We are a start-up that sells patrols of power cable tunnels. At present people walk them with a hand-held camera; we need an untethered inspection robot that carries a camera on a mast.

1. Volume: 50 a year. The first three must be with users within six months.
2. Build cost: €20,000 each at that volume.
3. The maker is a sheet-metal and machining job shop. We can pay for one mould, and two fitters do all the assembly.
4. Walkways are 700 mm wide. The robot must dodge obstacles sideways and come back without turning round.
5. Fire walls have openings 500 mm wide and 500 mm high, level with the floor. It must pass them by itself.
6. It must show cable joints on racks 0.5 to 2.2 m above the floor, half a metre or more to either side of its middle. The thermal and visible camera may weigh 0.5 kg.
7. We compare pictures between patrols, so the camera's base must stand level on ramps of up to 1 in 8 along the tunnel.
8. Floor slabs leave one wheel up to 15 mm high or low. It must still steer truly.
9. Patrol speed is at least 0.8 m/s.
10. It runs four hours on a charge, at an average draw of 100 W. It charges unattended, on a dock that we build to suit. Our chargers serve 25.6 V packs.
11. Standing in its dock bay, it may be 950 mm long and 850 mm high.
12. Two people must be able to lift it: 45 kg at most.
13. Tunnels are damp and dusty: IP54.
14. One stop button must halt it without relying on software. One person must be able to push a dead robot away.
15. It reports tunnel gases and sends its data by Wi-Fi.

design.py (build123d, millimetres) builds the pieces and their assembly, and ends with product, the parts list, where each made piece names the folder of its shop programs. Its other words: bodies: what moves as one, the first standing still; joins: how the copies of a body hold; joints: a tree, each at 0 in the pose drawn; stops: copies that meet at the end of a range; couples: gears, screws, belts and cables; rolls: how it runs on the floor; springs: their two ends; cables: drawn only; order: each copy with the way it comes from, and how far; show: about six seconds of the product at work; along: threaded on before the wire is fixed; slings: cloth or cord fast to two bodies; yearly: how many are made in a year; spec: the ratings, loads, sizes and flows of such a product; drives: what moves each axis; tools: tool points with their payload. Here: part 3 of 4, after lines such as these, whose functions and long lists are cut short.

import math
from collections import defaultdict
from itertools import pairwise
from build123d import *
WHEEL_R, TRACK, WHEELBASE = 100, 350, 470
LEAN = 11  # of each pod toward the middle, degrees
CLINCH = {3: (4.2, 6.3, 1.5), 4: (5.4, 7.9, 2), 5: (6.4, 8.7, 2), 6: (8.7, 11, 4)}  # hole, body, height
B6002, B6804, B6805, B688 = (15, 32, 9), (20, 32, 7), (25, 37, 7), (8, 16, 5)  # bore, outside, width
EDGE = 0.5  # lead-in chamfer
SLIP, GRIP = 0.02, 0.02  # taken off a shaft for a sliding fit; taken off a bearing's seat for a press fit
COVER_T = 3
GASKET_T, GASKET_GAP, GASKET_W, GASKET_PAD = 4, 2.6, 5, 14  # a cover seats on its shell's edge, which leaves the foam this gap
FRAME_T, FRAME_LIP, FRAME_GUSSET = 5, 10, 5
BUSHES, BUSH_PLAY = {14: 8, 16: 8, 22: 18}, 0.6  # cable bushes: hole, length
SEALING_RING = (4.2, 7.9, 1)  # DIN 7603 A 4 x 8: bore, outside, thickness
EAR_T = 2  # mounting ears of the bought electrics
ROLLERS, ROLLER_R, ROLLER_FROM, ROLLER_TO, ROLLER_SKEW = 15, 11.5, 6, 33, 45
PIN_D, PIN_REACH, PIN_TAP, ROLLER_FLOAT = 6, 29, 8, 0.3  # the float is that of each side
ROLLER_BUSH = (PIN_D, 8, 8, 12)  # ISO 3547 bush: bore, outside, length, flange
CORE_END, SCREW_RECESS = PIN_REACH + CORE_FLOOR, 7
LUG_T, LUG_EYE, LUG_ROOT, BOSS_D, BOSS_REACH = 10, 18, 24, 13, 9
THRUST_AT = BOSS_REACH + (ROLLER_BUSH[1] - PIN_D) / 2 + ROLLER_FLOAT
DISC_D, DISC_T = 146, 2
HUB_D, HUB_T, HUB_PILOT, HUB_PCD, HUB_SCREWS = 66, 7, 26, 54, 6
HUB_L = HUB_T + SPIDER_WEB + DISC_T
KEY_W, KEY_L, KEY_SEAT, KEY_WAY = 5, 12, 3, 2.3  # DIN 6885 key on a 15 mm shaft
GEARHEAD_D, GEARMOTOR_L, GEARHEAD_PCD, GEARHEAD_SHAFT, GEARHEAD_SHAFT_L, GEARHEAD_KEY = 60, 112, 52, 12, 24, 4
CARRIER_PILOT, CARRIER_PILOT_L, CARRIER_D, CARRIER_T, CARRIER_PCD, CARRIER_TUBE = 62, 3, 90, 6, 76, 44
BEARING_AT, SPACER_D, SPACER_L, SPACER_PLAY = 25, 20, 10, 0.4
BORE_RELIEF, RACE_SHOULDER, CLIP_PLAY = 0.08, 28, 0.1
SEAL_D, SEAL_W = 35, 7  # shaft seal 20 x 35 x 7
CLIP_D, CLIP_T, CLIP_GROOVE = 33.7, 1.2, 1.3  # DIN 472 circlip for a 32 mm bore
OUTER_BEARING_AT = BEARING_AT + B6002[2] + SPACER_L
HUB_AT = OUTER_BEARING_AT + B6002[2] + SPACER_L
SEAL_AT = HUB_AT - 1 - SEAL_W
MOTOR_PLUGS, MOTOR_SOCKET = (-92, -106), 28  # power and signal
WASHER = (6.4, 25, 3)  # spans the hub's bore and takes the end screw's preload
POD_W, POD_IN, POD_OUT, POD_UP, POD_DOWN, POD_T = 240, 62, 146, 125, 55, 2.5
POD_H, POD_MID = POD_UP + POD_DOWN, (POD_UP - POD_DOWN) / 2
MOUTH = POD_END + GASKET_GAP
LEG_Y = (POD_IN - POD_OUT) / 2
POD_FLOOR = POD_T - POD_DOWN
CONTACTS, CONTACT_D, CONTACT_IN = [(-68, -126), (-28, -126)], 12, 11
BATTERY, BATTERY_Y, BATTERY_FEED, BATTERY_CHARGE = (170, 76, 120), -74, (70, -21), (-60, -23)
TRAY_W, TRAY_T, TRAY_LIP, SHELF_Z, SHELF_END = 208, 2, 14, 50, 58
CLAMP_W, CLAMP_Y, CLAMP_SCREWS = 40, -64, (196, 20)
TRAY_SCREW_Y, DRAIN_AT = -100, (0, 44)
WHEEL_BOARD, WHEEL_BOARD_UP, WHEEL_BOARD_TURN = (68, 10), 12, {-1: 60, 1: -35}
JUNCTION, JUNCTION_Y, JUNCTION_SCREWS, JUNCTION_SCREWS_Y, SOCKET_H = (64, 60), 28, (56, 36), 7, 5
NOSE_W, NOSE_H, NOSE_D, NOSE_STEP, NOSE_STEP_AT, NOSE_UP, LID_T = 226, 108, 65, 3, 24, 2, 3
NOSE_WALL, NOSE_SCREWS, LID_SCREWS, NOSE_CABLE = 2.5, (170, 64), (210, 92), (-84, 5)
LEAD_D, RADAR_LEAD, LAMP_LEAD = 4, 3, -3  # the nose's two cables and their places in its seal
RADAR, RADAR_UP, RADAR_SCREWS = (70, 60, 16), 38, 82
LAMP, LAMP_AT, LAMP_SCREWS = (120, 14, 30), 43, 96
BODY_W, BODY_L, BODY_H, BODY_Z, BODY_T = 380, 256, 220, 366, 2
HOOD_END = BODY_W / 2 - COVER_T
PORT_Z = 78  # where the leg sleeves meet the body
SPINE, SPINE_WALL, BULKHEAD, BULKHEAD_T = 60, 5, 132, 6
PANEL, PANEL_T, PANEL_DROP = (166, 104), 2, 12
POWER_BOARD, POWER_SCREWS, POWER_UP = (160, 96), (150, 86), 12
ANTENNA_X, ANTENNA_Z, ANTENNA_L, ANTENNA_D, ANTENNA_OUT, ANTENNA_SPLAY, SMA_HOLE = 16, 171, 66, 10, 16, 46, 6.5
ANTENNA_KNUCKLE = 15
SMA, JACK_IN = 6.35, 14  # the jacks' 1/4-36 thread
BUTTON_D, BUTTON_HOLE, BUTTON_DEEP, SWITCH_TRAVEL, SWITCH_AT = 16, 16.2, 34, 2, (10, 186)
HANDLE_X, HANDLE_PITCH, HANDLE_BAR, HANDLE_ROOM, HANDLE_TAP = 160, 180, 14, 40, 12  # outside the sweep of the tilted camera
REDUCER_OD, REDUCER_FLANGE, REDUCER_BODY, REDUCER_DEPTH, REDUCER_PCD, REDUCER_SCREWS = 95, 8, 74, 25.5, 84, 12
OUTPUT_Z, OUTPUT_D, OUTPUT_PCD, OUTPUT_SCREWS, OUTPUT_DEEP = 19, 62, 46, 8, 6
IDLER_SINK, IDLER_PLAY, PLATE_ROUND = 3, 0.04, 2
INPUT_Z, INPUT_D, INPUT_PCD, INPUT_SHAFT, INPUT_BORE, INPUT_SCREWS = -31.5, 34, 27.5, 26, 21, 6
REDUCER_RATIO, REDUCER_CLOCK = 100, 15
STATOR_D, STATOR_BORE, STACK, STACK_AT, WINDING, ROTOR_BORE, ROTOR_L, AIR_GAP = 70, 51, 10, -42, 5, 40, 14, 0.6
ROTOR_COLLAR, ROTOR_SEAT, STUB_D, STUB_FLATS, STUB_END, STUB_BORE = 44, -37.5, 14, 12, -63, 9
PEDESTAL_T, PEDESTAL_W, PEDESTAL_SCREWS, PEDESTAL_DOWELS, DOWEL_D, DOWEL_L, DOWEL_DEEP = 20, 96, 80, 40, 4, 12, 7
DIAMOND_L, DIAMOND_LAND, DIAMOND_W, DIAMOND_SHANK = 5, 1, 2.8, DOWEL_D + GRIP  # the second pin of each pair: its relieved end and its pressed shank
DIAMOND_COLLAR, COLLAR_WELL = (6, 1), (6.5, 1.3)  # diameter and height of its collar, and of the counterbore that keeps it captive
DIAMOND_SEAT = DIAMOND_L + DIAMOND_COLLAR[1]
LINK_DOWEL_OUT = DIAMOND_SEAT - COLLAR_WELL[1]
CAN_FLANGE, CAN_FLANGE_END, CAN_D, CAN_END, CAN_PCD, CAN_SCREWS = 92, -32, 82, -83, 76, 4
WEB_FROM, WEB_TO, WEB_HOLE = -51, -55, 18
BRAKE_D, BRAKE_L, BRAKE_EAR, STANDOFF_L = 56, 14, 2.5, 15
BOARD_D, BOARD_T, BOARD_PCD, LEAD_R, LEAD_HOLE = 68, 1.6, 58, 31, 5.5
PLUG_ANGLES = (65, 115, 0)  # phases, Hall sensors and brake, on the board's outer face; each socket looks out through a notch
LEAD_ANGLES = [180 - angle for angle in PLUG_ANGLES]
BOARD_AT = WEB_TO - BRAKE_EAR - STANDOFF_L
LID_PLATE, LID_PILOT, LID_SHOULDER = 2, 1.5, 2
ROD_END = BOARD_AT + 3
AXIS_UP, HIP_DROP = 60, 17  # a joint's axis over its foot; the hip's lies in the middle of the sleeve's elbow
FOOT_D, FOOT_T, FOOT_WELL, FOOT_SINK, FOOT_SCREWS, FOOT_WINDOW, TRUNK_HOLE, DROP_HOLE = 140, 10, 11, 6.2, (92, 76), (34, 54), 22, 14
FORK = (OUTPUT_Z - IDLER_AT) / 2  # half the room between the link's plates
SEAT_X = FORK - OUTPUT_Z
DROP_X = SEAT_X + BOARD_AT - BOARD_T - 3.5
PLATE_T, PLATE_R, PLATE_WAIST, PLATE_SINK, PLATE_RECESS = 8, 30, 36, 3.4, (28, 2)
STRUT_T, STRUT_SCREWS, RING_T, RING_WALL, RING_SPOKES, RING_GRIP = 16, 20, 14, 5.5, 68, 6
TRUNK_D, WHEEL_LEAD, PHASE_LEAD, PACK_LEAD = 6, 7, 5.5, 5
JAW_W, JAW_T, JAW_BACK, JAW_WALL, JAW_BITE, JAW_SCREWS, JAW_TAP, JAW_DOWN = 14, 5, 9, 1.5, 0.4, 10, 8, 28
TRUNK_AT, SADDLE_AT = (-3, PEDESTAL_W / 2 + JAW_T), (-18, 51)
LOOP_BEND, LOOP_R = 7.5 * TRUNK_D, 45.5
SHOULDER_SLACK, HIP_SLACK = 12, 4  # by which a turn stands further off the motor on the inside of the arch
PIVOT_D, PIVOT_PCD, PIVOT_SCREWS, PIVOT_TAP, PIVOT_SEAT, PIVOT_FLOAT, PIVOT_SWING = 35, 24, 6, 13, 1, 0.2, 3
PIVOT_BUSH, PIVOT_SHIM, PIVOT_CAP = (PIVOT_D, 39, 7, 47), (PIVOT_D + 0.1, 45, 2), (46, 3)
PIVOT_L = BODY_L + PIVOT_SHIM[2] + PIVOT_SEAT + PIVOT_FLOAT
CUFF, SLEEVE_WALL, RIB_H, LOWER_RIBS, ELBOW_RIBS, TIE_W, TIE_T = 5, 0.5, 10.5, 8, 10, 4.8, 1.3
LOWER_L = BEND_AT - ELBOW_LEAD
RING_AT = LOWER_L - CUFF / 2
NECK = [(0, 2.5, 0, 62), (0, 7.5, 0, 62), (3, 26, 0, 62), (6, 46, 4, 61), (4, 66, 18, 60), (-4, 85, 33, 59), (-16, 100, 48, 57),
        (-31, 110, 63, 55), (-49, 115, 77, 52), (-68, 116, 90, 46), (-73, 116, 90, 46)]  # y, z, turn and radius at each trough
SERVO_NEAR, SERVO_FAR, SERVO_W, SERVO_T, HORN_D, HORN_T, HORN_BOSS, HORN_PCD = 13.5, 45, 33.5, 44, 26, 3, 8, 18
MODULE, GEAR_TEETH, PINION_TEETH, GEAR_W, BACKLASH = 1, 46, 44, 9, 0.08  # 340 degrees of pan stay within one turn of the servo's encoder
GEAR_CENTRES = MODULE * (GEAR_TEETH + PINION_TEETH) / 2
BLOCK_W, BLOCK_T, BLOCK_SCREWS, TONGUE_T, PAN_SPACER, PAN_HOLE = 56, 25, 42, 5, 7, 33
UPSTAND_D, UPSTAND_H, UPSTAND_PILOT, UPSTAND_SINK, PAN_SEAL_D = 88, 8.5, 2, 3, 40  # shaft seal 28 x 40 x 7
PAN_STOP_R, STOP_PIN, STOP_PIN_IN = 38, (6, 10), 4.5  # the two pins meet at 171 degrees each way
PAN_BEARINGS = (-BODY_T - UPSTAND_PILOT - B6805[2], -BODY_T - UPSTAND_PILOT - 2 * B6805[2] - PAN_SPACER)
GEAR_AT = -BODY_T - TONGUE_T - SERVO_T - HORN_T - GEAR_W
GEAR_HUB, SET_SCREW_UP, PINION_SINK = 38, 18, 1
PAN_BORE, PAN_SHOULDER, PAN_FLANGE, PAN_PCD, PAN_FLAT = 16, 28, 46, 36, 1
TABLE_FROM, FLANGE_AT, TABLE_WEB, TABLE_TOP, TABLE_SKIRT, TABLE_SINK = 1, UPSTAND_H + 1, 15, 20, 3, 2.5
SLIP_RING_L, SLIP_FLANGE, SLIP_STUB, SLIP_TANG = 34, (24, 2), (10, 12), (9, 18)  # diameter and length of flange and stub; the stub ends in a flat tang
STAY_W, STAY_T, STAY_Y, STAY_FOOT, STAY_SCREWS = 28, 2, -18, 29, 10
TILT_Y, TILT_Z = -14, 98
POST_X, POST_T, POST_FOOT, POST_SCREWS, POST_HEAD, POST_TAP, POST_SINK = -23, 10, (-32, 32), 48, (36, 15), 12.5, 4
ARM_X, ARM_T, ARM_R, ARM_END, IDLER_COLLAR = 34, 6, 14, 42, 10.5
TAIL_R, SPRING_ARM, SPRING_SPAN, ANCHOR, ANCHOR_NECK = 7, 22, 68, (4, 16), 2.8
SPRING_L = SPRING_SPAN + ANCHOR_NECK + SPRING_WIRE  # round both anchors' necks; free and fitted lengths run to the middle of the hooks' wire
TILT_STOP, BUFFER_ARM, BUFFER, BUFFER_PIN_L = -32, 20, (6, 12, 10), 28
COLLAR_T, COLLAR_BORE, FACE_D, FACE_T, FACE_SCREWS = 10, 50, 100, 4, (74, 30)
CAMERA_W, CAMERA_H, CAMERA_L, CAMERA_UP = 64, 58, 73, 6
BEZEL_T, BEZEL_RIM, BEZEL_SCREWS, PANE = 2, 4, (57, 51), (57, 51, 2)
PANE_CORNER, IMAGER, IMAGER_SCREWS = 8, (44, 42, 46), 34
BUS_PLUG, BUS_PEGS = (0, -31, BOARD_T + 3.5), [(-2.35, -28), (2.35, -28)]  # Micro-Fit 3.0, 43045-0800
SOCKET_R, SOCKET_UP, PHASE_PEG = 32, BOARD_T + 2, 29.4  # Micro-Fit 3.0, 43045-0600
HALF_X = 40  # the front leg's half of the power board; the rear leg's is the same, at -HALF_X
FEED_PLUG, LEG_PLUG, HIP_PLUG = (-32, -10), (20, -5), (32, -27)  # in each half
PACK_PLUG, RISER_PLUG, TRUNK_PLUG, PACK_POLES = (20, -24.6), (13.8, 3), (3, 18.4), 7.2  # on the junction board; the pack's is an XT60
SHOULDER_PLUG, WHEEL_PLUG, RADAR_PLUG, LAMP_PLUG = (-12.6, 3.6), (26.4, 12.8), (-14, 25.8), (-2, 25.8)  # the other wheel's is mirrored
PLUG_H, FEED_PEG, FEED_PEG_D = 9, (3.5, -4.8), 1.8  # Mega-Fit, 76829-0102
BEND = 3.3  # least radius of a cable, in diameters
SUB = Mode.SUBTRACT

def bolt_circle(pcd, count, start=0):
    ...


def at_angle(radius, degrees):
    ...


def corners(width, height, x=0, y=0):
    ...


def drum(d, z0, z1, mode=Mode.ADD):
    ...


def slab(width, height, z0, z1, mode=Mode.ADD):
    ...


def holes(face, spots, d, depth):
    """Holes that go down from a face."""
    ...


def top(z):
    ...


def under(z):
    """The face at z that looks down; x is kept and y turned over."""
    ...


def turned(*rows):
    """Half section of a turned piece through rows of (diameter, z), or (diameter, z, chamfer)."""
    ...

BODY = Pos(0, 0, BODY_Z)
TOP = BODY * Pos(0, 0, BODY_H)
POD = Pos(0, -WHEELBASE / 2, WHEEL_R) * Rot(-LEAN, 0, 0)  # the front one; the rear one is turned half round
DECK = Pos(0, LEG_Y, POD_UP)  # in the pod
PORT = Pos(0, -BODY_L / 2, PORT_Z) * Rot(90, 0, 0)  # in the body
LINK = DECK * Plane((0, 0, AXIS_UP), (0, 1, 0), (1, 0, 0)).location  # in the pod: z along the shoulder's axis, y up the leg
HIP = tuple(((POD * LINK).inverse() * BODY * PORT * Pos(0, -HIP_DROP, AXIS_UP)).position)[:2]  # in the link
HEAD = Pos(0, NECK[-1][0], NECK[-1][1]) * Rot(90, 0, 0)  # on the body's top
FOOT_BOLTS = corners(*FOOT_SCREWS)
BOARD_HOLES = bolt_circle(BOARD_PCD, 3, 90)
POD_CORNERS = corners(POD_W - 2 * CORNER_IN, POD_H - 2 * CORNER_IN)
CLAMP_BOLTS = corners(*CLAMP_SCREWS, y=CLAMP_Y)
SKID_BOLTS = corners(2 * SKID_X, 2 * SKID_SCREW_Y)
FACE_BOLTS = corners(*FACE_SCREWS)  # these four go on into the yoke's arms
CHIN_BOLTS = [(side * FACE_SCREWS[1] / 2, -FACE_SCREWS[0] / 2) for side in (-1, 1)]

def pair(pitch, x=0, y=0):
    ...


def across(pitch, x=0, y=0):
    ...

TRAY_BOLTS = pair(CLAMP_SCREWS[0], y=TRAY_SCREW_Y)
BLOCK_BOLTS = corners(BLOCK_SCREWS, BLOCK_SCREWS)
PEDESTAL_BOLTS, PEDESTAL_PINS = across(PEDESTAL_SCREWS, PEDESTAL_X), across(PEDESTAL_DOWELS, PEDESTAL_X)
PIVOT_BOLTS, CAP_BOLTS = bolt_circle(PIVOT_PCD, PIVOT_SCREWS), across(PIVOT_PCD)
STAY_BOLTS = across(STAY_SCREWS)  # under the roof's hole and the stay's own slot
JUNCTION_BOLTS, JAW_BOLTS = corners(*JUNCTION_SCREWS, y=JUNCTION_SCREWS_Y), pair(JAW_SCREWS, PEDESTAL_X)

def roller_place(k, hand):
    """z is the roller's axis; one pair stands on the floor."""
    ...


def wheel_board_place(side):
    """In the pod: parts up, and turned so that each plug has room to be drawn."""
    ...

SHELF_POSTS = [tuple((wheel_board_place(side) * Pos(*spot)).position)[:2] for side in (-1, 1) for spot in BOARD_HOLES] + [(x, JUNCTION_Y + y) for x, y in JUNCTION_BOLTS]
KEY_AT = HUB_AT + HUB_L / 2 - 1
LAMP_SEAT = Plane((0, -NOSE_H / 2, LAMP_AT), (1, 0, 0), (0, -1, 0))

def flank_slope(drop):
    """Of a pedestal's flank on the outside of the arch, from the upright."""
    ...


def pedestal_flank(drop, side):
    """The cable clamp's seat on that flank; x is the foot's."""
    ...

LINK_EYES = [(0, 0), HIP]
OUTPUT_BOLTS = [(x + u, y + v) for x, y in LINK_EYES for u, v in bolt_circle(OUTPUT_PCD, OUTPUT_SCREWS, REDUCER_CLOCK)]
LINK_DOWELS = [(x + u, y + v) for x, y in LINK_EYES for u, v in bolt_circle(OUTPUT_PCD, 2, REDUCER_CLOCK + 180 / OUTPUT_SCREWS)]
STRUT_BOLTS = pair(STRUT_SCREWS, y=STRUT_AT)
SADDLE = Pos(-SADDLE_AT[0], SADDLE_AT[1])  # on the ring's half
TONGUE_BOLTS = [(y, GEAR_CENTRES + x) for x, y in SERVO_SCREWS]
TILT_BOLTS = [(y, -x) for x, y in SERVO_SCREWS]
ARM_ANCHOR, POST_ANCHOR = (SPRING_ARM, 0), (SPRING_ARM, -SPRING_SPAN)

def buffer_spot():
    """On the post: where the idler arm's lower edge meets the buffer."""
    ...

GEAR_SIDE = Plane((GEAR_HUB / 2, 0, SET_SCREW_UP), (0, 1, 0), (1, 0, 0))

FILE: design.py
def make_antenna_jack():
    with BuildPart() as jack:
        drum(SMA, -JACK_IN, 8)
        with BuildSketch():
            RegularPolygon(4.6, 6)
        extrude(amount=2)
    return jack.part


def make_antenna():
    with BuildPart() as antenna:
        revolve(turned((SMA, 2), (9, 2), (9, ANTENNA_OUT + 4, 1), (0, ANTENNA_OUT + 4), (0, 8.5), (SMA, 8.5)), Axis.Z)
        with Locations(Plane((0, 0, ANTENNA_OUT), (1, 0, 0), (0, 1, 0))):
            drum(6, 0, 8)
            drum(ANTENNA_D + 1, 7, ANTENNA_KNUCKLE)
            drum(ANTENNA_D - 2, ANTENNA_KNUCKLE, ANTENNA_KNUCKLE + 1.5)
            drum(ANTENNA_D, ANTENNA_KNUCKLE + 1.5, ANTENNA_L)
        fillet(antenna.edges().filter_by(GeomType.CIRCLE).sort_by(Axis.Y)[-1], 2)
    return antenna.part


def make_handle():
    length = HANDLE_PITCH + HANDLE_BAR
    with BuildPart() as handle:
        slab(HANDLE_BAR, length, 0, HANDLE_ROOM + HANDLE_BAR)
        slab(HANDLE_BAR, length - 2 * HANDLE_BAR, 0, HANDLE_ROOM, SUB)
        fillet(handle.edges().filter_by(Axis.X).group_by(Axis.Z)[-1], 12)
        fillet(handle.edges().filter_by(Axis.Y).group_by(Axis.Z)[-1], 4)
        holes(under(0), across(HANDLE_PITCH), 6, HANDLE_TAP)
    return handle.part


# ================================================================ bought: standard parts
def make_screw(standard, d, length):
    cap, button, pan = {3: 5.5, 4: 7, 5: 8.5, 6: 10}, {3: 5.7, 4: 7.6, 5: 9.5, 6: 10.5}, {2.2: 4.2, 2.9: 5.5}
    shank = [(0, -length), (d, -length, 0.12 * d)]
    if standard == "ISO4762":
        head, key = [(d, 0), (cap[d], 0), (cap[d], d, 0.09 * d), (0, d)], 0.8 * d
    elif standard == "ISO7380":
        head, key = [(d, 0), (button[d], 0), (button[d], 0.08 * d), (0.91 * button[d], 0.22 * d), (0.68 * button[d], 0.42 * d), (0.41 * button[d], 0.55 * d), (0, 0.55 * d)], 0.62 * d
    elif standard == "ISO10642":
        head, key = [(d, -0.62 * d), (2.24 * d, 0), (0, 0)], 0.62 * d
    elif standard == "ISO4026":
        head, key = [(d, 0), (0, 0)], 0.5 * d
    else:
        shank, head, key = [(0, -length), (0.2 * d, -length), (d, 0.8 * d - length)], [(d, 0), (pan[d], 0), (pan[d], 0.48 * d), (1.25 * d, 0.83 * d), (0, 0.83 * d)], 0.7 * d
    with BuildPart() as screw:
        revolve(turned(*shank, *head), Axis.Z)
        with BuildSketch(top(head[-1][1])):
            RegularPolygon(key / 2, 6, major_radius=False)
        extrude(amount=-0.4 * d, mode=SUB)
    return screw.part


def make_ring(bore, outside, width, edge=0.3):
    with BuildPart() as ring:
        revolve(turned((bore, 0, edge), (outside, 0, edge), (outside, width, edge), (bore, width, edge)), Axis.Z)
    return ring.part


def make_inner_ring(bore, outside, width):
    return make_ring(bore, bore + 0.32 * (outside - bore), width)


def make_outer_ring(bore, outside, width):
    return make_ring(bore + 0.32 * (outside - bore) + 0.2, outside, width)


def make_bush(hole):
    with BuildPart() as bush:
        revolve(turned((hole - 2.4, 1.5, 0.6), (hole + 3, 1.5, EDGE), (hole + 3, 0), (hole, 0), (hole, -BUSHES[hole], EDGE), (hole - 2.4, -BUSHES[hole], 0.3)), Axis.Z)
    return bush.part


def make_plain_bush(bore, outside, length, flange):
    """Its flange stands on z = 0; the bore has its running clearance."""
    wall, running = (outside - bore) / 2, bore + 0.02 + bore / 400
    with BuildPart() as bush:
        revolve(turned((running, wall), (flange, wall), (flange, 0), (outside, 0), (outside, wall - length, 0.3), (running, wall - length)), Axis.Z)
    return bush.part


def make_spring_anchor():
    d, length = ANCHOR
    neck = ARM_T + (ARM_X + POST_X) / 2
    with BuildPart() as pin:
        revolve(turned((0, 0), (d, 0, 0.4), (d, neck - 0.7), (ANCHOR_NECK, neck - 0.7), (ANCHOR_NECK, neck + 0.7), (d, neck + 0.7), (d, length, 0.4), (0, length)), Axis.Z)
    return pin.part


def make_cable_seal():
    tight, length = DROP_HOLE + 1.4, COVER_T + NOSE_WALL
    with BuildPart() as seal:
        revolve(turned((0, 1.5), (DROP_HOLE + 5, 1.5, EDGE), (DROP_HOLE + 5, 0), (tight, 0), (tight, -length, 1), (0, -length)), Axis.Z)
        holes(top(1.5), [(RADAR_LEAD, 0), (LAMP_LEAD, 0)], LEAD_D, length + 1.5)
    return seal.part


def make_pin(d, length, edge):
    with BuildPart() as pin:
        revolve(turned((0, 0), (d, 0, edge), (d, length, edge), (0, length)), Axis.Z)
    return pin.part


def make_diamond_pin():  # its lower end bears on two lands and is free along x, toward the round dowel
    with BuildPart() as pin:
        revolve(turned((0, 0), (DOWEL_D - SLIP, 0, 0.4), (DOWEL_D - SLIP, DIAMOND_L), (0, DIAMOND_L)), Axis.Z)
        with BuildSketch():
            flank = [(DIAMOND_LAND / 2, -DOWEL_D / 2), (DIAMOND_W / 2, 0), (DIAMOND_LAND / 2, DOWEL_D / 2)]
            Polygon(*flank, *((-x, -y) for x, y in flank), align=None)
        extrude(amount=DIAMOND_L, mode=Mode.INTERSECT)
        drum(DIAMOND_COLLAR[0], DIAMOND_L, DIAMOND_SEAT)
        revolve(turned((0, DIAMOND_SEAT), (DIAMOND_SHANK, DIAMOND_SEAT), (DIAMOND_SHANK, DOWEL_L, 0.4), (0, DOWEL_L)), Axis.Z)
    return pin.part


def make_clinch_nut(size):
    shank, body, height = CLINCH[size]
    with BuildPart() as nut:
        revolve(turned((size, -0.9), (shank, -0.9), (shank, 0), (body, 0), (body, height), (size, height)), Axis.Z)
    return nut.part


def make_clinch_standoff(length):
    with BuildPart() as standoff:
        drum(CLINCH[3][0], 0, length)
        Hole(1.5)
    return standoff.part


def make_hex(flats, height, thread):
    with BuildPart() as nut:
        with BuildSketch():
            RegularPolygon(flats / 2, 6, major_radius=False)
        extrude(amount=height)
        Hole(thread / 2)
    return nut.part


def make_hex_standoff():
    with BuildPart() as standoff:
        revolve(turned((0, -6), (3, -6, 0.3), (3, -0.75), (2.35, -0.75), (2.35, 0), (6.5, 0, 0.44), (6.5, STANDOFF_L, 0.44), (3, STANDOFF_L), (3, STANDOFF_L - 6),
                       (0, STANDOFF_L - 6)), Axis.Z)
        with BuildSketch():
            RegularPolygon(5.5 / 2, 6, major_radius=False, rotation=30)
        extrude(amount=STANDOFF_L, both=True, mode=Mode.INTERSECT)
    return standoff.part


def make_key():
    with BuildPart() as key:
        with BuildSketch():
            SlotOverall(KEY_L, KEY_W)
        extrude(amount=KEY_W)
        chamfer(key.edges().group_by(Axis.Z)[0] + key.edges().group_by(Axis.Z)[-1], 0.3)
    return key.part


def make_circlip():
    with BuildPart() as clip:
        with BuildSketch():
            Circle(CLIP_D / 2)
            with Locations((0, -0.7)):
                Circle(CLIP_D / 2 - 2.6, mode=SUB)
            with Locations((0, -CLIP_D / 2)):
                Rectangle(9, 9, mode=SUB)
        extrude(amount=CLIP_T)
    return clip.part


def make_shaft_seal(shaft, outside):
    with BuildPart() as seal:
        revolve(turned((outside, 0, EDGE), (outside, SEAL_W, EDGE), (shaft, SEAL_W), (shaft, SEAL_W - 0.6), (shaft + 2.6, SEAL_W - 2), (shaft, 2), (shaft + 3, 0.4),
                       (shaft + 5, 0.4), (shaft + 5, SEAL_W - 2), (outside - 4, SEAL_W - 2), (outside - 4, 0)), Axis.Z)
    return seal.part


# ================================================================ layout
places, bodies = defaultdict(list), {"body": []}
joins, joints, couples, drives, slings, springs, stops, cables, tyres = ([] for _ in range(9))
FLIP, OUT, BACK = Rot(180, 0, 0), (0, 0, 1), (0, 0, -1)


def point(frame, xyz=(0, 0, 0)):
    return [round(v, 3) for v in (frame * Pos(*xyz)).position]


def way(frame, xyz=OUT):
    return [round(v, 5) for v in (frame * Pos(*xyz)).position - frame.position]


def lift(frame, z):
    return frame * Pos(0, 0, z)


def fit(piece, body, frame, spots=((0, 0),), turn=Pos()):
    """Places copies of a piece on a body and gives their names."""
    names = [f"{piece}-{len(places[piece]) + k + 1}" for k in range(len(spots))]
    places[piece] += [frame * Pos(*spot) * turn for spot in spots]
    bodies.setdefault(body, []).extend(names)
    return names


def join(copies, other, how):
    joins.extend([copy, other[0], how] for copy in copies)
    return copies


def put(copies, frame, travel, side=OUT):
    return {"put": copies, "from": way(frame, side), "travel": travel}


def carry(copies, frame, *moves):
    return {"put": copies, "path": [way(frame, move) for move in moves]}


def group(name, steps):
    return {"group": name, "steps": steps}


def screws(kind, body, face, spots):
    """Screws whose heads bear on the face."""
    return put(fit(kind, body, face, spots), face, float(kind.split("x")[-1]) + 2)


def clinch(size, sheet, body, face, spots, side=OUT):
    """Nuts pressed into the face, from that side of it."""
    return put(join(fit(f"Clinch nut M{size}", body, face, spots, Pos() if side == OUT else FLIP), sheet, "press"), face, 5, side)


def bush(hole, wall, body, face, spots, mouth=None):
    """Cable bushes whose collars bear on the face; inside a shell they come from its mouth."""
    bushes = join(fit(f"Cable bush {hole}", body, face, spots), wall, "press")
    return carry(bushes, face, (0, 0, BUSHES[hole] + FRAME_LIP + 2), mouth) if mouth else put(bushes, face, BUSHES[hole] + 1)


def dowel_pair(holder, body, face, spots):
    """A round dowel that locates and a diamond pin that clocks, both pressed into the holder; the second takes up the scatter of their distance."""
    (x0, y0), (x1, y1) = spots
    in_line = Rot(0, 0, math.degrees(math.atan2(y1 - y0, x1 - x0)))
    return join(fit("Dowel", body, face, spots[:1]) + fit("Diamond pin", body, face, spots[1:], in_line), holder, "press")


def bearing(size, inner_body, outer_body, frame):
    return fit(f"Bearing {size} inner ring", inner_body, frame), fit(f"Bearing {size} outer ring", outer_body, frame)


def hinge(name, on, moves, frame, axis=OUT, **more):
    joints.append({"name": name, "type": "hinge", "on": on, "moves": moves, "at": point(frame), "axis": way(frame, axis), **more})


def cable(d, finish, *runs):
    """Each run is a body, a frame and corners in that frame; every corner is rounded, to its fourth number if it has one."""
    route = [(body, Vector(point(frame, corner[:3]))) for body, frame, *corners_ in runs for corner in corners_]
    radii = [(*corner, BEND * d)[3] for _, _, *corners_ in runs for corner in corners_]
    ways = [(b - a).normalized() for (_, a), (_, b) in pairwise(route)]
    through = [(*route[0], ways[0])]
    for (body, corner), radius, (before, after) in zip(route[1:], radii[1:], pairwise(ways)):
        run = radius * math.tan(math.radians(before.get_angle(after)) / 2)
        through += [(body, corner - before * run, before), (body, corner + after * run, after)] if run > 0.5 else [(body, corner, before)]
    through.append((*route[-1], ways[-1]))
    cables.append({"d": d, "finish": f"{finish} rubber", "through": [[body, [round(v, 2) for v in at], [round(v, 4) for v in to]] for body, at, to in through]})


def covered(gasket, plate, body, mouth, bolts):
    """A cover over a shell's mouth."""
    return [put(fit(gasket, body, mouth), mouth, 10), put(plate, mouth, 40), screws("Button screw M4x10", body, lift(mouth, GASKET_GAP + COVER_T), bolts)]


def button(name, face, travel, nut):
    """A button in a panel, with its nut behind."""
    case, head = fit(f"{name} body", "body", face), fit(f"{name} head", name.lower(), face)
    joints.append({"name": name.lower(), "type": "slide", "on": "body", "moves": name.lower(), "at": point(face), "axis": way(face, BACK), "range": [0, travel],
                   "holds_by": head + case})
    return [put(case + head, face, BUTTON_DEEP + 5), put(nut, face, BUTTON_DEEP + 2, BACK)]

# ---------------------------------------------------------------- wheels
def wheel_drive(name, pod, side_face, hand):
    """The steps that mount one drive in a pod's side, and those that mount its wheel."""
    down = way(side_face.inverse(), BACK)
    axle = side_face * Rot(0, 0, math.degrees(math.atan2(down[1], down[0])))
    housing, shaft = fit("Axle housing", pod, side_face), fit("Wheel axle", name, axle)
    motor = fit("Gear motor", pod, side_face) + fit("Gear motor shaft", name, axle)
    (near_inner, near_outer), (far_inner, far_outer) = (bearing(6002, name, pod, lift(axle, z)) for z in (BEARING_AT, OUTER_BEARING_AT))
    join(far_outer, housing, "press")
    drive = [
        {"put": housing},
        put(far_inner + far_outer, axle, 60, BACK),
        put(fit("Outer spacer", pod, lift(axle, BEARING_AT + B6002[2])), axle, 50, BACK),
        put(fit("Bearing spacer", name, lift(axle, BEARING_AT + B6002[2])), axle, 50, BACK),
        put(near_inner + near_outer, axle, 40, BACK),
        put(join(fit("Circlip", pod, lift(side_face, BEARING_AT - CLIP_PLAY - CLIP_T)), housing, "snap"), axle, 30, BACK),
        put(join(fit("Shaft seal", pod, lift(side_face, SEAL_AT)), housing, "press"), axle, 10),
        put(shaft, axle, 85, BACK),
        put(fit("Bearing spacer", name, lift(axle, HUB_AT - SPACER_L)), axle, 30),
        put(motor, axle, 30, BACK),
        screws("Cap screw M4x16", pod, lift(side_face, CARRIER_T), bolt_circle(GEARHEAD_PCD, 4))]
    hinge(name, pod, name, axle, OUT if way(axle)[0] > 0 else BACK)
    drives.append({"joint": name, "by": motor, "rated": 5, "peak": 12, "speed": 570, "brake": True})

    middle, rollers = lift(axle, (TRACK - POD_W) / 2), []
    star = fit("Left spider" if hand > 0 else "Right spider", name, middle)
    wheel = [{"put": star}]
    for k in range(ROLLERS):
        body, seat = f"{name} roller {k + 1}", middle * roller_place(k, hand)
        pin = fit("Roller axle", body, seat)
        wheel += [put(join(fit("Roller bush", name, lift(end, BOSS_REACH)), star, "press"), end, ROLLER_BUSH[2]) for end in (seat, seat * FLIP)]
        wheel.append(put(pin, seat, PIN_REACH + THRUST_AT + 1))
        for end in (seat, seat * FLIP):
            core = fit("Roller core", body, end)
            rollers += join(fit("Roller", body, end), core, "overmould")
            wheel += [group(f"roller {len(places['Roller'])}", [{"put": core}, put(rollers[-1:], end, PIN_REACH)]), put([f"@roller {len(places['Roller'])}"], end, PIN_REACH),
                      screws("Button screw M3x8", body, lift(end, CORE_END), [(0, 0)])]
        hinge(body, name, body, seat)
    tyres.append([name, *rollers])
    disc = lift(axle, HUB_AT + HUB_L)
    wheel += [put(fit("Wheel hub", name, lift(axle, HUB_AT)), axle, 50, BACK), put(fit("Wheel disc", name, lift(disc, -DISC_T)), axle, 10),
              screws("Button screw M5x14", name, disc, bolt_circle(HUB_PCD, HUB_SCREWS))]
    return ([group(f"{name} drive", drive), put([f"@{name} drive"], axle, GEARMOTOR_L + 10),
             screws("Cap screw M5x12", pod, lift(side_face, CARRIER_T), bolt_circle(CARRIER_PCD, 4, 45))],
            [put(fit("Key", name, axle * Pos(B6002[0] / 2 - KEY_SEAT, 0, KEY_AT) * Rot(0, 90, 0)), axle, 8, (1, 0, 0)), group(name, wheel), put([f"@{name}"], axle, 60),
             put(fit("Axle washer", name, disc), axle, 5), screws("Button screw M6x16", name, lift(disc, WASHER[2]), [(0, 0)])])


# ---------------------------------------------------------------- legs
def foot_screws(kind, body, frame):
    return screws(kind, body, lift(frame, FOOT_T - FOOT_SINK), FOOT_BOLTS)


def fixed_foot(host, frame):
    return [put(fit("Leg foot", host, frame), frame, FOOT_T + 2, BACK), screws("Cap screw M6x16", host, lift(frame, FOOT_SINK) * FLIP, PEDESTAL_BOLTS)]


def rocking_foot(host, port):
    """The steps that put rocker and shaft on the pedestal, those that ready the body for them, and those that keep them in it."""
    rocker, ring = fit("Rocker", host, port), fit("Rocker ring", "body", port)
    seat = lift(port, PIVOT_SHIM[2] + PIVOT_SEAT)
    end = lift(seat, -PIVOT_L) * FLIP
    hinge(host, "body", host, port, range=[-PIVOT_SWING, PIVOT_SWING], holds_by="load")
    stops.extend({"joint": host, "at": side * PIVOT_SWING, "between": rocker + ring} for side in (-1, 1))
    return ([group("pivot", [{"put": fit("Pivot shaft", host, seat)}, put(rocker, port, 5), screws("Countersunk screw M5x16", host, lift(port, FOOT_T), PIVOT_BOLTS)]),
             put(["@pivot"], port, FOOT_T + 2, BACK), screws("Cap screw M6x20", host, lift(port, PIVOT_SHIM[2]) * FLIP, PEDESTAL_BOLTS),
             put(fit("Pivot shim", host, port), port, PIVOT_L, BACK)],
            [put(ring, port, 20), foot_screws("Cap screw M6x20", "body", port)],
            [put(fit("Pivot cap", host, end), end, 10), screws("Button screw M5x14", host, lift(end, PIVOT_CAP[1]), CAP_BOLTS)])


def leg_joint(name, host, link, foot_frame, drop, eye, pedestal_kind, foot, sense):
    """A geared joint: its stand, the steps that build the rest on it once it is screwed down, and its cover. foot is the steps that put one under its pedestal."""
    seat, rotor_body = foot_frame * Plane((SEAT_X, -drop, AXIS_UP), (0, 1, 0), (1, 0, 0)).location, f"{name} rotor"
    stand = fit(pedestal_kind, host, seat)
    dowels = dowel_pair(stand, host, lift(foot_frame, FOOT_T - DIAMOND_SEAT), PEDESTAL_PINS)
    case = fit("Reducer housing", host, seat * Rot(0, 0, REDUCER_CLOCK))
    output, shaft = fit("Reducer output", link, lift(eye, SEAT_X) * Rot(0, 0, REDUCER_CLOCK)), fit("Reducer input", rotor_body, seat)
    hub = fit("Rotor hub", rotor_body, seat)
    rotor = join(fit("Motor rotor", rotor_body, lift(seat, STACK_AT)), hub, "glue")
    gear = [{"put": case + output + shaft}, put(hub, seat, 10, BACK), screws("Cap screw M3x10", rotor_body, lift(seat, ROTOR_SEAT) * FLIP, bolt_circle(INPUT_PCD, INPUT_SCREWS)),
            put(rotor, seat, 35, BACK)]
    housing = fit("Motor housing", host, seat)
    stator = join(fit("Motor stator", host, lift(seat, STACK_AT)), housing, "glue")
    motor = [{"put": housing}, put(stator + fit("Motor windings", host, lift(seat, STACK_AT)), seat, 35)]
    standoffs = fit("Hex standoff", host, lift(seat, WEB_TO - BRAKE_EAR), BOARD_HOLES, FLIP)
    board, lid = lift(seat, BOARD_AT) * Rot(0, 180, 0), fit("Joint cover", host, seat)
    jaws = lift(seat * pedestal_flank(drop, -sense).location, JAW_T)
    steps = [
        group(f"{name} gear", gear), put([f"@{name} gear"], seat, 70),
        group(f"{name} motor", motor), put([f"@{name} motor"], seat, 50, BACK),
        screws("Cap screw M3x35", host, lift(seat, REDUCER_FLANGE), bolt_circle(REDUCER_PCD, REDUCER_SCREWS, REDUCER_CLOCK)),
        put(fit("Brake", host, lift(seat, WEB_TO)) + fit("Brake disc", rotor_body, lift(seat, WEB_TO)), seat, 35, BACK),
        put(standoffs, seat, 35, BACK),
        put(fit("Servo board", host, board), board, 20),
        screws("Cap screw M3x6", host, lift(board, BOARD_T), BOARD_HOLES),
        put(lid, seat, 10, BACK),
        screws("Button screw M3x8", host, lift(seat, CAN_END - LID_PLATE) * FLIP, bolt_circle(CAN_PCD, CAN_SCREWS, 45)),
        *(put(fit("Cable clamp", host, half), jaws, 10) for half in (jaws, jaws * FLIP)),
        screws("Button screw M4x16", host, lift(jaws, JAW_T), JAW_BOLTS)]
    hinge(rotor_body, host, rotor_body, seat, BACK)
    couples.append({"follows": rotor_body, "drive": name, "ratio": sense * REDUCER_RATIO, "between": shaft + output, "unit": True})
    drives.append({"joint": name, "by": stator + rotor, "rated": 40, "peak": 82, "speed": 30, "brake": True})
    # Each lead comes out through its notch, loops round the board's edge and is plugged in from outside.
    phases, hall, brake = (seat * Rot(0, 0, angle) for angle in LEAD_ANGLES)
    low, high, winding = WEB_TO - 6.5, BOARD_AT - SOCKET_UP, STACK_AT - WINDING
    for k in (-1, 0, 1):
        cable(1.6, "orange", (host, phases, (LEAD_R, 1.7 * k, winding), (LEAD_R, 1.7 * k, low), (50, 3 * k, low), (50, 3 * k, high), (SOCKET_R, 3 * k, high)))
    cable(2, "grey", (host, hall, (LEAD_R, 0, winding), (LEAD_R, 0, low), (48, 0, low), (48, 0, high), (SOCKET_R, 0, high)))
    cable(1.5, "red", (host, brake, (BRAKE_D / 2, 0, low - 2), (46, 0, low - 2), (46, 0, high), (SOCKET_R, 0, high)))
    return group(name, [{"put": stand}, put(dowels, foot_frame, 10, BACK), *foot]), steps, lid


def cable_turn(lane, drop, side, slack, *leaving):
    """On a foot: a leg cable from its bush through the clamp and once round the motor. Each straight has a bearing about the axis and a distance from it."""
    straights = [(0, TRUNK_AT[1] + drop), *([(flank_slope(drop), TRUNK_AT[1])] if drop else []), (90, LOOP_R), (180, LOOP_R + slack), (270, LOOP_R), *leaving]
    route = [(TRUNK_AT[0] + lane, side * TRUNK_AT[1], 0)]
    for (a, near), (b, far) in pairwise(straights):
        cos, sin = at_angle(1, b - a)
        corner, drift = Vector(near, (far - near * cos) / sin).rotate(Axis.Z, a), min(a // 90 / 3, 1)
        route.append((TRUNK_AT[0] + drift * (SADDLE_AT[0] - TRUNK_AT[0]) + lane, side * corner.X - drop, AXIS_UP + corner.Y, LOOP_BEND))
    return route


def sleeve(kind, body, frame, other, how):
    hose = fit(kind, body, frame)
    slings.append([*hose, body, other])
    return hose, {"put": hose, "in_place": how}


def ties(*rows):
    """Each row is a tie's kind, body and place, and the copies that lie under it."""
    names = [fit(kind, body, cuff)[0] for kind, body, cuff, _ in rows]
    joins.extend([name, hose, "tie"] for name, (*_, hoses) in zip(names, rows) for hose in hoses)
    return {"put": names, "in_place": "tied"}


def pod_box(pod, frame, mouth, side_faces):
    """The steps for the welded shell, and those for what goes in after the drives: the tray with its boards, and, once all is plugged in, the battery."""
    shell, floor, rim = fit("Pod shell", pod, frame), fit("Pod floor", pod, frame), fit("Pod frame", pod, lift(mouth, -FRAME_T))
    join(floor + rim, shell, "weld")
    join(rim, floor, "weld")
    tray, bed, shelf = fit("Tray", pod, frame), lift(frame, POD_FLOOR + TRAY_T), lift(frame, SHELF_Z)
    clamp = fit("Battery clamp", pod, bed * Pos(0, CLAMP_Y))
    pad = join(fit("Battery pad", pod, bed * Pos(0, CLAMP_Y, BATTERY[2] + GASKET_GAP - GASKET_T)), clamp, "glue")
    boards = [frame * wheel_board_place(side) for side in (-1, 1)]
    loaded = [
        {"put": tray},
        put(join(fit("Clinch standoff", pod, lift(shelf, -TRAY_T), SHELF_POSTS), tray, "press"), frame, 20, BACK),
        clinch(4, tray, pod, bed, TRAY_BOLTS),
        put(fit("Junction board", pod, shelf * Pos(0, JUNCTION_Y, WHEEL_BOARD_UP)), frame, 10),
        put([fit("Servo board", pod, board)[0] for board in boards], frame, 10),
        screws("Cap screw M3x6", pod, lift(shelf, WHEEL_BOARD_UP + BOARD_T), SHELF_POSTS)]
    belly, out = lift(frame, -POD_DOWN), (0, -POD_IN - POD_OUT, 0)

    def from_below(spots):
        return [put(fit("Sealing ring", pod, belly, spots, FLIP), frame, 5, BACK),
                screws("Button screw M4x10", pod, lift(belly * FLIP, SEALING_RING[2]), [(x, -y) for x, y in spots])]

    return [
        {"put": shell},
        *(clinch(5, shell, pod, lift(face, -POD_T), bolt_circle(CARRIER_PCD, 4, 45), BACK) for face in side_faces),
        clinch(6, shell, pod, lift(frame * DECK, -POD_T), FOOT_BOLTS, BACK),
        put(floor, frame, 20, (0, 1, 0)),
        put(rim, mouth, 10),
        *(bush(hole, shell, pod, lift(frame * DECK, -POD_T) * FLIP, [spot], (0, POD_IN + POD_OUT, 0)) for hole, spot in ((TRUNK_HOLE, TRUNK_AT), (DROP_HOLE, (DROP_X, 0)))),
        put(fit("Dock contact", pod, belly, CONTACTS, FLIP) + fit("Drain plug", pod, belly, [DRAIN_AT], FLIP), frame, 15, BACK),
        carry(fit("Panel nut M12", pod, lift(belly, POD_T), [*CONTACTS, DRAIN_AT]), frame, (0, 0, FRAME_LIP + FRAME_GUSSET), out)], [
        group(f"{pod} tray", loaded), carry([f"@{pod} tray"], frame, (0, 0, FRAME_LIP + FRAME_GUSSET), out), *from_below(TRAY_BOLTS),
        carry(fit("Battery", pod, bed * Pos(0, BATTERY_Y)), frame, (0, 0, TRAY_LIP), out),
        group(f"{pod} clamp", [{"put": clamp}, clinch(4, clamp, pod, lift(bed, TRAY_T), CLAMP_BOLTS), put(pad, frame, BATTERY[2] + 10, BACK)]),
        carry([f"@{pod} clamp"], frame, (0, 0, TRAY_LIP), out), *from_below(CLAMP_BOLTS)]


def from_junction(plug, rise):
    """In the pod: a lead from a plug on the junction board up to a height."""
    return [(plug[0], JUNCTION_Y + plug[1], z) for z in (SHELF_Z + WHEEL_BOARD_UP + BOARD_T + PLUG_H, rise)]


def pod_cables(pod, frame):
    for side in (-1, 1):
        board = wheel_board_place(side)
        turn = point(board, (0, -60, BUS_PLUG[2]))
        cable(WHEEL_LEAD, "black", (pod, frame, *from_junction((side * WHEEL_PLUG[0], WHEEL_PLUG[1]), 115), (*turn[:2], 115), turn, point(board, BUS_PLUG)))
        power, signal = (side * (POD_W / 2 + z) for z in MOTOR_PLUGS)
        leads = (PHASE_LEAD, "orange", 54, (14, -13, 103), (power, -3)), (3, "grey", 46, (23, -7, 91), (signal, 0)), (1.5, "red", 42, (4, -7, 89), (power, 4))
        for angle, (d, finish, reach, (x, y, rise), socket) in zip(PLUG_ANGLES, leads):
            turn, plug = (point(board, (*at_angle(r, angle), SOCKET_UP)) for r in (reach, SOCKET_R))
            cable(d, finish, (pod, frame, plug, turn, (*turn[:2], rise), (side * x, y, rise), (side * x, y, SHELF_Z + 6), (*socket, MOTOR_SOCKET + 10), (*socket, MOTOR_SOCKET)))
    plug = POD_UP + AXIS_UP + BUS_PLUG[1]
    cable(TRUNK_D, "black", (pod, frame, *from_junction(SHOULDER_PLUG, 96), (DROP_X, LEG_Y, 96), (DROP_X, LEG_Y, plug)))
    x, y, z = BATTERY_CHARGE[0], BATTERY_Y + BATTERY_CHARGE[1], POD_FLOOR + TRAY_T + BATTERY[2] + SOCKET_H
    for contact, pole, finish in zip(CONTACTS, (-4, 4), ("red", "black")):
        cable(3, finish, (pod, frame, (*contact, CONTACT_IN - POD_DOWN), (*contact, 92), (x + pole, y, 92), (x + pole, y, z)))
    for plug, socket, finish in zip(pair(PACK_POLES, *PACK_PLUG), pair(PACK_POLES, BATTERY_FEED[0], BATTERY_Y + BATTERY_FEED[1]), ("red", "black")):
        cable(PACK_LEAD, finish, (pod, frame, *from_junction(plug, 109), (socket[0], plug[0] - 47, 109), (*socket, 109), (*socket, z)))


def nose(pod, frame, face):
    """The front cover with the radar's housing and the lamp."""
    plate, seat = fit("Front cover", pod, face), face * Pos(0, NOSE_UP, COVER_T)
    lamp = seat * LAMP_SEAT.location
    to_radar = [(NOSE_CABLE[0] + RADAR_LEAD, 15, RADAR_UP + 8), (-RADAR[0] / 2, 15, RADAR_UP + 8)]
    to_lamp = [(NOSE_CABLE[0] + LAMP_LEAD, -20, LAMP_AT - 14), (-58, -35, LAMP_AT), (-LAMP[0] / 4, -35, LAMP_AT), (-LAMP[0] / 4, -NOSE_H / 2, LAMP_AT)]
    for shift, plug, rise, out, tail in ((RADAR_LEAD, RADAR_PLUG, 111, 20, to_radar), (LAMP_LEAD, LAMP_PLUG, 116, 14, to_lamp)):
        x = NOSE_CABLE[0] + shift
        cable(LEAD_D, "grey", (pod, frame, *from_junction(plug, rise), (x, -20, rise), (x, -128, rise), (x, -128, POD_MID + NOSE_UP + NOSE_CABLE[1])),
              (pod, seat, (x, NOSE_CABLE[1], out), *tail))
    return [
        {"put": plate},
        clinch(4, plate, pod, face, corners(*NOSE_SCREWS, y=NOSE_UP), BACK),
        put(join(fit("Cable seal", pod, face, [(NOSE_CABLE[0], NOSE_CABLE[1] + NOSE_UP)], FLIP), plate, "press"), face, 8, BACK),
        put(fit("Nose", pod, seat), seat, 10),
        screws("Cap screw M4x8", pod, lift(seat, NOSE_WALL), corners(*NOSE_SCREWS)),
        put(fit("Radar", pod, lift(seat, RADAR_UP)), seat, 30),
        screws("Tapping screw 2.9x9.5", pod, lift(seat, RADAR_UP + EAR_T), pair(RADAR_SCREWS)),
        put(fit("Lamp", pod, lamp), lamp, 10),
        screws("Tapping screw 2.9x9.5", pod, lift(lamp, EAR_T), pair(LAMP_SCREWS)),
        put(fit("Nose lid", pod, lift(seat, NOSE_D)), seat, 10),
        screws("Tapping screw 2.9x9.5", pod, lift(seat, NOSE_D + LID_T), corners(*LID_SCREWS))]


def leg(end, turn):
    """From the body's port to the wheels."""
    pod, link, hip, shoulder = (f"{end} {word}" for word in ("pod", "link", "hip", "shoulder"))
    frame, port = Rot(0, 0, turn) * POD, Rot(0, 0, turn) * BODY * PORT
    deck, fork = frame * DECK, frame * LINK
    mouth = frame * Plane.XZ.offset(-MOUTH).location * Pos(0, POD_MID)
    side_faces = [frame * Plane((side * POD_W / 2, 0, 0), (0, side, 0), (side, 0, 0)).location for side in (1, -1)]
    host = "body" if end == "front" else "rocker"
    if end == "front":
        foot, before, after = fixed_foot(host, port), [], [foot_screws("Cap screw M6x20", host, port)]
    else:
        foot, before, after = rocking_foot(host, port)
    hinge(hip, host, link, fork * Pos(*HIP), BACK, range=[-10, 80])
    hinge(shoulder, link, pod, fork, BACK, range=[-45, 45])  # on the floor the controller keeps hip plus shoulder above -20, for the dock contacts touch at -25
    hip_stand, hip_steps, hip_lid = leg_joint(hip, host, link, port, HIP_DROP, fork * Pos(*HIP), "Hip pedestal", foot, -1)
    shoulder_stand, shoulder_steps, shoulder_lid = leg_joint(shoulder, pod, link, deck, 0, fork, "Shoulder pedestal", fixed_foot(pod, deck), 1)
    hands = ("left", "right") if end == "front" else ("right", "left")
    wheels = [wheel_drive(f"{end} {word} wheel", pod, face, hand) for word, face, hand in zip(hands, side_faces, (-1, 1))]

    near, far, ring = lift(fork, FORK), lift(fork, -FORK), lift(deck, RING_AT)
    plate, idler = fit("Drive plate", link, near), fit("Idler plate", link, far)
    fork_side = [{"put": idler}]
    for carrier, lid, eye in zip((pod, host), (shoulder_lid, hip_lid), LINK_EYES):  # each inner ring slides on its spigot, with a weak retaining compound
        inner, outer = bearing(6804, carrier, link, far * Pos(*eye, -B6804[2]))
        fork_side.append(put(join(inner, lid, "glue") + join(outer, idler, "press"), fork, 10))
    dowels = [pin for spots in (LINK_DOWELS[:2], LINK_DOWELS[2:]) for pin in dowel_pair(plate, link, lift(near, -LINK_DOWEL_OUT), spots)]
    rods = join(fit("Encoder rod", link, lift(fork, SEAT_X), LINK_EYES), plate, "press")
    magnets = [join(fit("Encoder magnet", link, lift(fork, SEAT_X + ROD_END), [eye]), [rod], "glue")[0] for eye, rod in zip(LINK_EYES, rods)]
    half = [{"put": plate}, put(dowels, fork, 10, BACK), put(rods, fork, 12, BACK), put(magnets, fork, 6, BACK), put(fit("Link strut", link, ring), fork, 10, BACK),
            screws("Countersunk screw M5x16", link, lift(near, PLATE_T), STRUT_BOLTS)]
    sunk = lift(near, PLATE_T - PLATE_SINK)
    box, contents = pod_box(pod, frame, mouth, side_faces)
    steps = [
        *before, hip_stand, put([f"@{hip}"], port, PIVOT_L + 10), *after, *hip_steps,
        group(link, half), put([f"@{link}"], fork, 2 * FORK + 10),
        screws("Cap screw M4x10", link, sunk, OUTPUT_BOLTS[OUTPUT_SCREWS:]),
        group(pod, [*box, shoulder_stand, put([f"@{shoulder}"], deck, 20), foot_screws("Cap screw M6x12", pod, deck), *shoulder_steps,
                    *wheels[0][0], *wheels[1][0], *contents]),
        put([f"@{pod}"], fork, 2 * FORK + 10, BACK),
        screws("Cap screw M4x10", link, sunk, OUTPUT_BOLTS[:OUTPUT_SCREWS]),
        group(f"{end} idler", fork_side), put([f"@{end} idler"], fork, 15, BACK),
        screws("Button screw M5x14", link, lift(far, IDLER_SINK - PLATE_T) * FLIP, [(x, -y) for x, y in STRUT_BOLTS])]
    for side in (ring, ring * Rot(0, 0, 180)):
        face, rim = side * Plane((0, PLATE_WAIST / 2 + RING_GRIP, 0), (1, 0, 0), (0, 1, 0)).location, fit("Sleeve ring", link, side)
        steps += [carry(rim, face, (0, 0, 20), (BODY_W, 0, 0)), carry(fit("Cap screw M4x16", link, face, pair(RING_SPOKES)), face, (0, 0, 65), (BODY_W, 0, 0))]
    steps.append(ties(("Cable tie", link, side * SADDLE, rim)))
    behind = Rot(0, 0, 90)
    lower, wrap_lower = sleeve("Lower sleeve", link, deck, pod, "opened")
    upper, wrap_upper = sleeve("Elbow sleeve", "body", lift(deck, LOWER_L) * Rot(0, 0, 180), link, "opened")
    steps += [wrap_lower, wrap_upper, ties(("Leg tie", pod, lift(deck, CUFF / 2) * behind, lower), ("Lap tie", link, ring * behind, upper + lower),
                                           ("Leg tie", "body", lift(port, CUFF / 2) * behind.inverse(), upper))]
    face = lift(mouth, GASKET_GAP)
    if end == "front":
        steps += [group("nose", nose(pod, frame, face)), *covered("Pod gasket", ["@nose"], pod, mouth, POD_CORNERS)]
    else:
        steps += covered("Pod gasket", fit("Rear cover", pod, face), pod, mouth, POD_CORNERS)

    pod_cables(pod, frame)
    # Nothing slides in a bush or pulls at a plug: as a joint moves, the turn round its motor widens or narrows like a clock's spring, to 7.3 diameters' radius at the least.
    sense = 1 if end == "front" else -1
    for lane, plug, pod_plug, finish, out in ((TRUNK_D / 2, FEED_PLUG, RISER_PLUG, "red", -94), (-TRUNK_D / 2, LEG_PLUG, TRUNK_PLUG, "black", -84)):
        x, y, z = TRUNK_AT[0] + lane, -sense * HALF_X - plug[0], BOARD_MID + plug[1]
        over = (1.25 * lane - sense * 95, PORT_Z + TRUNK_AT[1])
        upper_turn = cable_turn(lane, HIP_DROP, 1, HIP_SLACK, (380, LOOP_R), (450 - LEAN, SADDLE_AT[1] + HIP[0]))
        lower_turn = cable_turn(lane, 0, -1, SHOULDER_SLACK, (360, SADDLE_AT[1]))[::-1]
        cable(TRUNK_D, finish, ("body", BODY, (PLUG_X, y, z), (out, y, z), (out, *over), (sense * x, *over)), (host, port, *upper_turn[:-2]), (link, port, *upper_turn[-2:]),
              (link, ring, (SADDLE_AT[0] + lane, -SADDLE_AT[1], 0)), (link, deck, lower_turn[0]), (pod, deck, *lower_turn[1:]),
              (pod, frame, (x, LEG_Y - TRUNK_AT[1], 100), *reversed(from_junction(pod_plug, 100))))
    y, z, low = -sense * HALF_X - HIP_PLUG[0], BOARD_MID + HIP_PLUG[1], 18
    cable(TRUNK_D, "black", ("body", BODY, (PLUG_X, y, z), (-84, y, z), (-84, -sense * 107, low)),
          ("body", port, (DROP_X, low - PORT_Z, -21), (DROP_X, -HIP_DROP, -26), (DROP_X, -HIP_DROP, 0)), (host, port, (DROP_X, -HIP_DROP, AXIS_UP + BUS_PLUG[1])))
    return steps + wheels[0][1] + wheels[1][1]

# ---------------------------------------------------------------- neck and head
def neck():
    roof, table = lift(TOP, -BODY_T), "turntable"
    block = fit("Pan block", "body", roof)
    (high_inner, high_outer), (low_inner, low_outer) = (bearing(6805, table, "body", lift(TOP, z)) for z in PAN_BEARINGS)
    join(high_outer + low_outer, block, "press")
    mount = roof * Plane((0, GEAR_CENTRES, -TONGUE_T), (0, 1, 0), BACK).location
    pan_servo = fit("Servo", "body", mount) + fit("Servo horn", "pinion", mount)
    pinion, gear = fit("Pan pinion", "pinion", lift(mount, SERVO_T + HORN_T)), fit("Pan gear", table, lift(TOP, GEAR_AT))
    pan = [
        {"put": block},
        put(low_inner + low_outer, TOP, BLOCK_T),
        put(fit("Pan spacer", "body", lift(TOP, PAN_BEARINGS[0] - PAN_SPACER)), TOP, BLOCK_T),
        put(high_inner + high_outer, TOP, 10),
        put(pan_servo, mount, 20),
        screws("Countersunk screw M3x10", "body", roof, TONGUE_BOLTS),
        put(pinion, mount, 10),
        screws("Cap screw M3x12", "pinion", lift(mount, SERVO_T + HORN_T + GEAR_W - PINION_SINK), bolt_circle(HORN_PCD, 4))]

    side = TOP * Plane((POST_X, TILT_Y, TILT_Z), (0, 1, 0), (1, 0, 0)).location
    seat, head = lift(side, POST_T) * Rot(0, 0, -90), TOP * HEAD
    post = fit("Neck post", table, side)
    pin = join(fit("Idler pin", table, side * FLIP), post, "press")
    tilt_servo = fit("Servo", table, seat) + fit("Servo horn", "head", seat)
    arm = fit("Idler arm", "head", lift(side, -ARM_X - ARM_T - POST_X))
    inner, outer = bearing(688, table, "head", lift(side, -ARM_X - B688[2] - POST_X))
    join(outer, arm, "press")
    join(inner, pin, "glue")
    shaft = fit("Pan shaft", table, TOP)
    disc, upstand = fit("Turntable", table, TOP), fit("Pan upstand", "body", TOP)
    slip_ring = join(fit("Slip ring", table, lift(TOP, GEAR_AT)), shaft, "glue") + fit("Slip ring core", "body", lift(TOP, GEAR_AT))
    peg = join(fit("Buffer pin", table, lift(side, POST_T - BUFFER_PIN_L), [buffer_spot()]), post, "press")
    gap = lift(side, -(ARM_X + POST_X) / 2)
    spring = fit("Balance spring", table, gap * Pos(*POST_ANCHOR) * Rot(-90, 0, 0) * Pos(0, 0, (SPRING_SPAN - SPRING_L) / 2))
    springs.append({"copy": spring[0], "from": [table, point(places["Balance spring"][0])], "to": ["head", point(places["Balance spring"][0], (0, 0, SPRING_L))]})
    sealed = [{"put": upstand}, put(join(fit("Pan seal", "body", lift(TOP, UPSTAND_H - SEAL_W)), upstand, "press"), TOP, 10),
              put(join(fit("Stop pin", "body", TOP * Pos(0, PAN_STOP_R, UPSTAND_H - STOP_PIN_IN)), upstand, "press"), TOP, 10)]
    ridge = lift(BODY, PORT_Z + SPINE / 2)
    mast = [
        {"put": shaft},
        put(slip_ring, TOP, SLIP_RING_L + 2, BACK),
        put(disc, TOP, 15),
        put(join(fit("Stop pin", table, TOP * Pos(0, -PAN_STOP_R, TABLE_WEB + STOP_PIN_IN - STOP_PIN[1])), disc, "press"), TOP, 10, BACK),
        bush(PAN_BORE, shaft, table, lift(TOP, TABLE_TOP - 1), [(0, 0)]),
        screws("Button screw M4x8", table, lift(TOP, TABLE_TOP - TABLE_SINK), bolt_circle(PAN_PCD, 4, 45)),
        put(post, TOP, 10),
        screws("Cap screw M4x16", table, lift(TOP, TABLE_WEB) * FLIP, across(POST_SCREWS, POST_X + POST_T / 2)),
        put(pin, side, 12, BACK),
        put(peg + join(fit("Spring anchor", table, lift(side, ARM_T), [POST_ANCHOR], FLIP), post, "press"), side, 12, BACK),
        put(join(fit("Tilt buffer", table, lift(side, POST_T - BUFFER_PIN_L), [buffer_spot()]), peg, "glue"), side, 12, BACK),
        put(tilt_servo, side, 10),
        screws("Cap screw M3x12", table, lift(side, POST_SINK) * FLIP, [(x, -y) for x, y in TILT_BOLTS]),
        put(fit("Drive arm", "head", lift(side, ARM_X - POST_X)), side, 10),
        screws("Cap screw M3x10", "head", lift(side, ARM_X + ARM_T - POST_X), bolt_circle(HORN_PCD, 4)),
        group("idler arm", [{"put": arm}, put(join(fit("Spring anchor", "head", lift(side, -ARM_X - ARM_T - POST_X), [ARM_ANCHOR]), arm, "press"), side, 10),
                            put(inner + outer, side, 10)]),
        put(["@idler arm"], side, 15, BACK),
        put(spring, side, 20, (1, 0, 0))]

    housing, eye = fit("Camera housing", "head", head), head * Pos(0, CAMERA_UP)
    camera = [
        {"put": housing},
        put(fit("Imager", "head", lift(eye, FACE_T)), head, CAMERA_L),
        screws("Cap screw M3x8", "head", eye * FLIP, pair(IMAGER_SCREWS)),
        put(join(fit("Pane", "head", lift(eye, CAMERA_L - PANE[2])), housing, "glue"), head, 5),
        put(fit("Bezel", "head", lift(eye, CAMERA_L)), head, 5),
        screws("Tapping screw 2.2x6.5", "head", lift(eye, CAMERA_L + BEZEL_T), corners(*BEZEL_SCREWS)),
        put(fit("Head collar", "head", head), head, 10, BACK),
        screws("Button screw M3x10", "head", lift(head, FACE_T), CHIN_BOLTS)]
    hinge("pan", "body", table, TOP, range=[-170, 170])
    hinge("pinion", "body", "pinion", mount, BACK)
    hinge("tilt", table, "head", side, BACK, range=[-30, 80])
    couples.append({"follows": "pinion", "drive": "pan", "ratio": -GEAR_TEETH / PINION_TEETH, "between": pinion + gear})
    drives.extend([{"joint": "pan", "by": pan_servo, "rated": 2, "peak": 8, "speed": 60}, {"joint": "tilt", "by": tilt_servo, "rated": 2, "peak": 8, "speed": 60}])
    grub = lift(TOP, GEAR_AT) * lift(GEAR_SIDE.location, 8 + B6805[0] / 2 - PAN_FLAT - GEAR_HUB / 2)
    hose, draw_on = sleeve("Neck sleeve", table, TOP, "head", "threaded")
    return [
        put(fit("Slip ring stay", "body", ridge), BODY, BODY_W / 2 + STAY_W, (1, 0, 0)),
        screws("Cap screw M4x8", "body", lift(ridge, STAY_T), STAY_BOLTS),
        group("pan unit", pan), carry(["@pan unit"], TOP, (0, 0, -FRAME_LIP - 5), (BODY_W / 2 + BLOCK_W, 0, 0)),
        group("upstand", sealed), put(["@upstand"], TOP, 10),
        screws("Cap screw M4x16", "body", lift(TOP, UPSTAND_H - UPSTAND_SINK), BLOCK_BOLTS),
        carry(gear, TOP, (0, 0, -3), (0, -5, 0), (BODY_W / 2 + BLOCK_W, 0, 0)),
        group("mast", mast), put(["@mast"], TOP, 90),
        screws("Set screw M5x8", table, grub, [(0, 0)]),
        draw_on, group("camera", camera), put(["@camera"], head, 20),
        screws("Button screw M3x20", "head", lift(head, FACE_T), FACE_BOLTS),
        ties(("Neck tie", table, lift(TOP, NECK[0][1] + CUFF / 2) * Rot(0, 0, 90), hose), ("Head tie", "head", lift(head, -CUFF / 2) * Rot(0, 0, -90), hose))]


# ---------------------------------------------------------------- body
BOARD_MID, PLUG_X = PORT_Z - PANEL_DROP, -SPINE / 2 - PANEL_T - POWER_UP - BOARD_T - PLUG_H
BODY_MOUTHS = [BODY * Plane((side * (HOOD_END - GASKET_GAP), 0, BODY_H / 2), (0, side, 0), (side, 0, 0)).location for side in (-1, 1)]


def body_box():
    hood, floor, spine = fit("Body hood", "body", BODY), fit("Body floor", "body", BODY), fit("Spine", "body", lift(BODY, PORT_Z))
    beam, bushes = [{"put": spine}], []
    for turn, wall in ((0, hood), (180, floor)):
        inside = lift(Rot(0, 0, turn) * BODY * PORT, -BODY_T)
        plate = fit("Bulkhead", "body", inside)
        join(plate, spine, "weld")
        join(plate, wall, "weld")
        face, name = lift(inside, -BULKHEAD_T) * FLIP, f"bulkhead {turn}"
        beam += [group(name, [{"put": plate}, clinch(6, plate, "body", face, FOOT_BOLTS)]), put([f"@{name}"], inside, 10)]
        bushes.append(put(join(fit("Pivot bush", "body", inside), plate, "press"), inside, 10))
        bushes += [bush(hole, plate, "body", face, [spot], (-BODY_W, 0, 0)) for hole, spot in ((TRUNK_HOLE, (TRUNK_AT[0], -TRUNK_AT[1])), (DROP_HOLE, (DROP_X, HIP_DROP)))]
    steps = [{"put": hood}, group("beam", beam), put(["@beam"], BODY, 20, (0, 1, 0)),
             group("floor", [{"put": join(floor, hood, "weld")}, clinch(5, floor, "body", lift(BODY, BODY_T), SKID_BOLTS)]), put(["@floor"], BODY, BODY_L, (0, 1, 0))]
    for mouth in BODY_MOUTHS:
        rim = fit("Body frame", "body", lift(mouth, -FRAME_T))
        steps.append(put(join(join(rim, hood, "weld"), floor, "weld"), mouth, 10))
    return steps + bushes
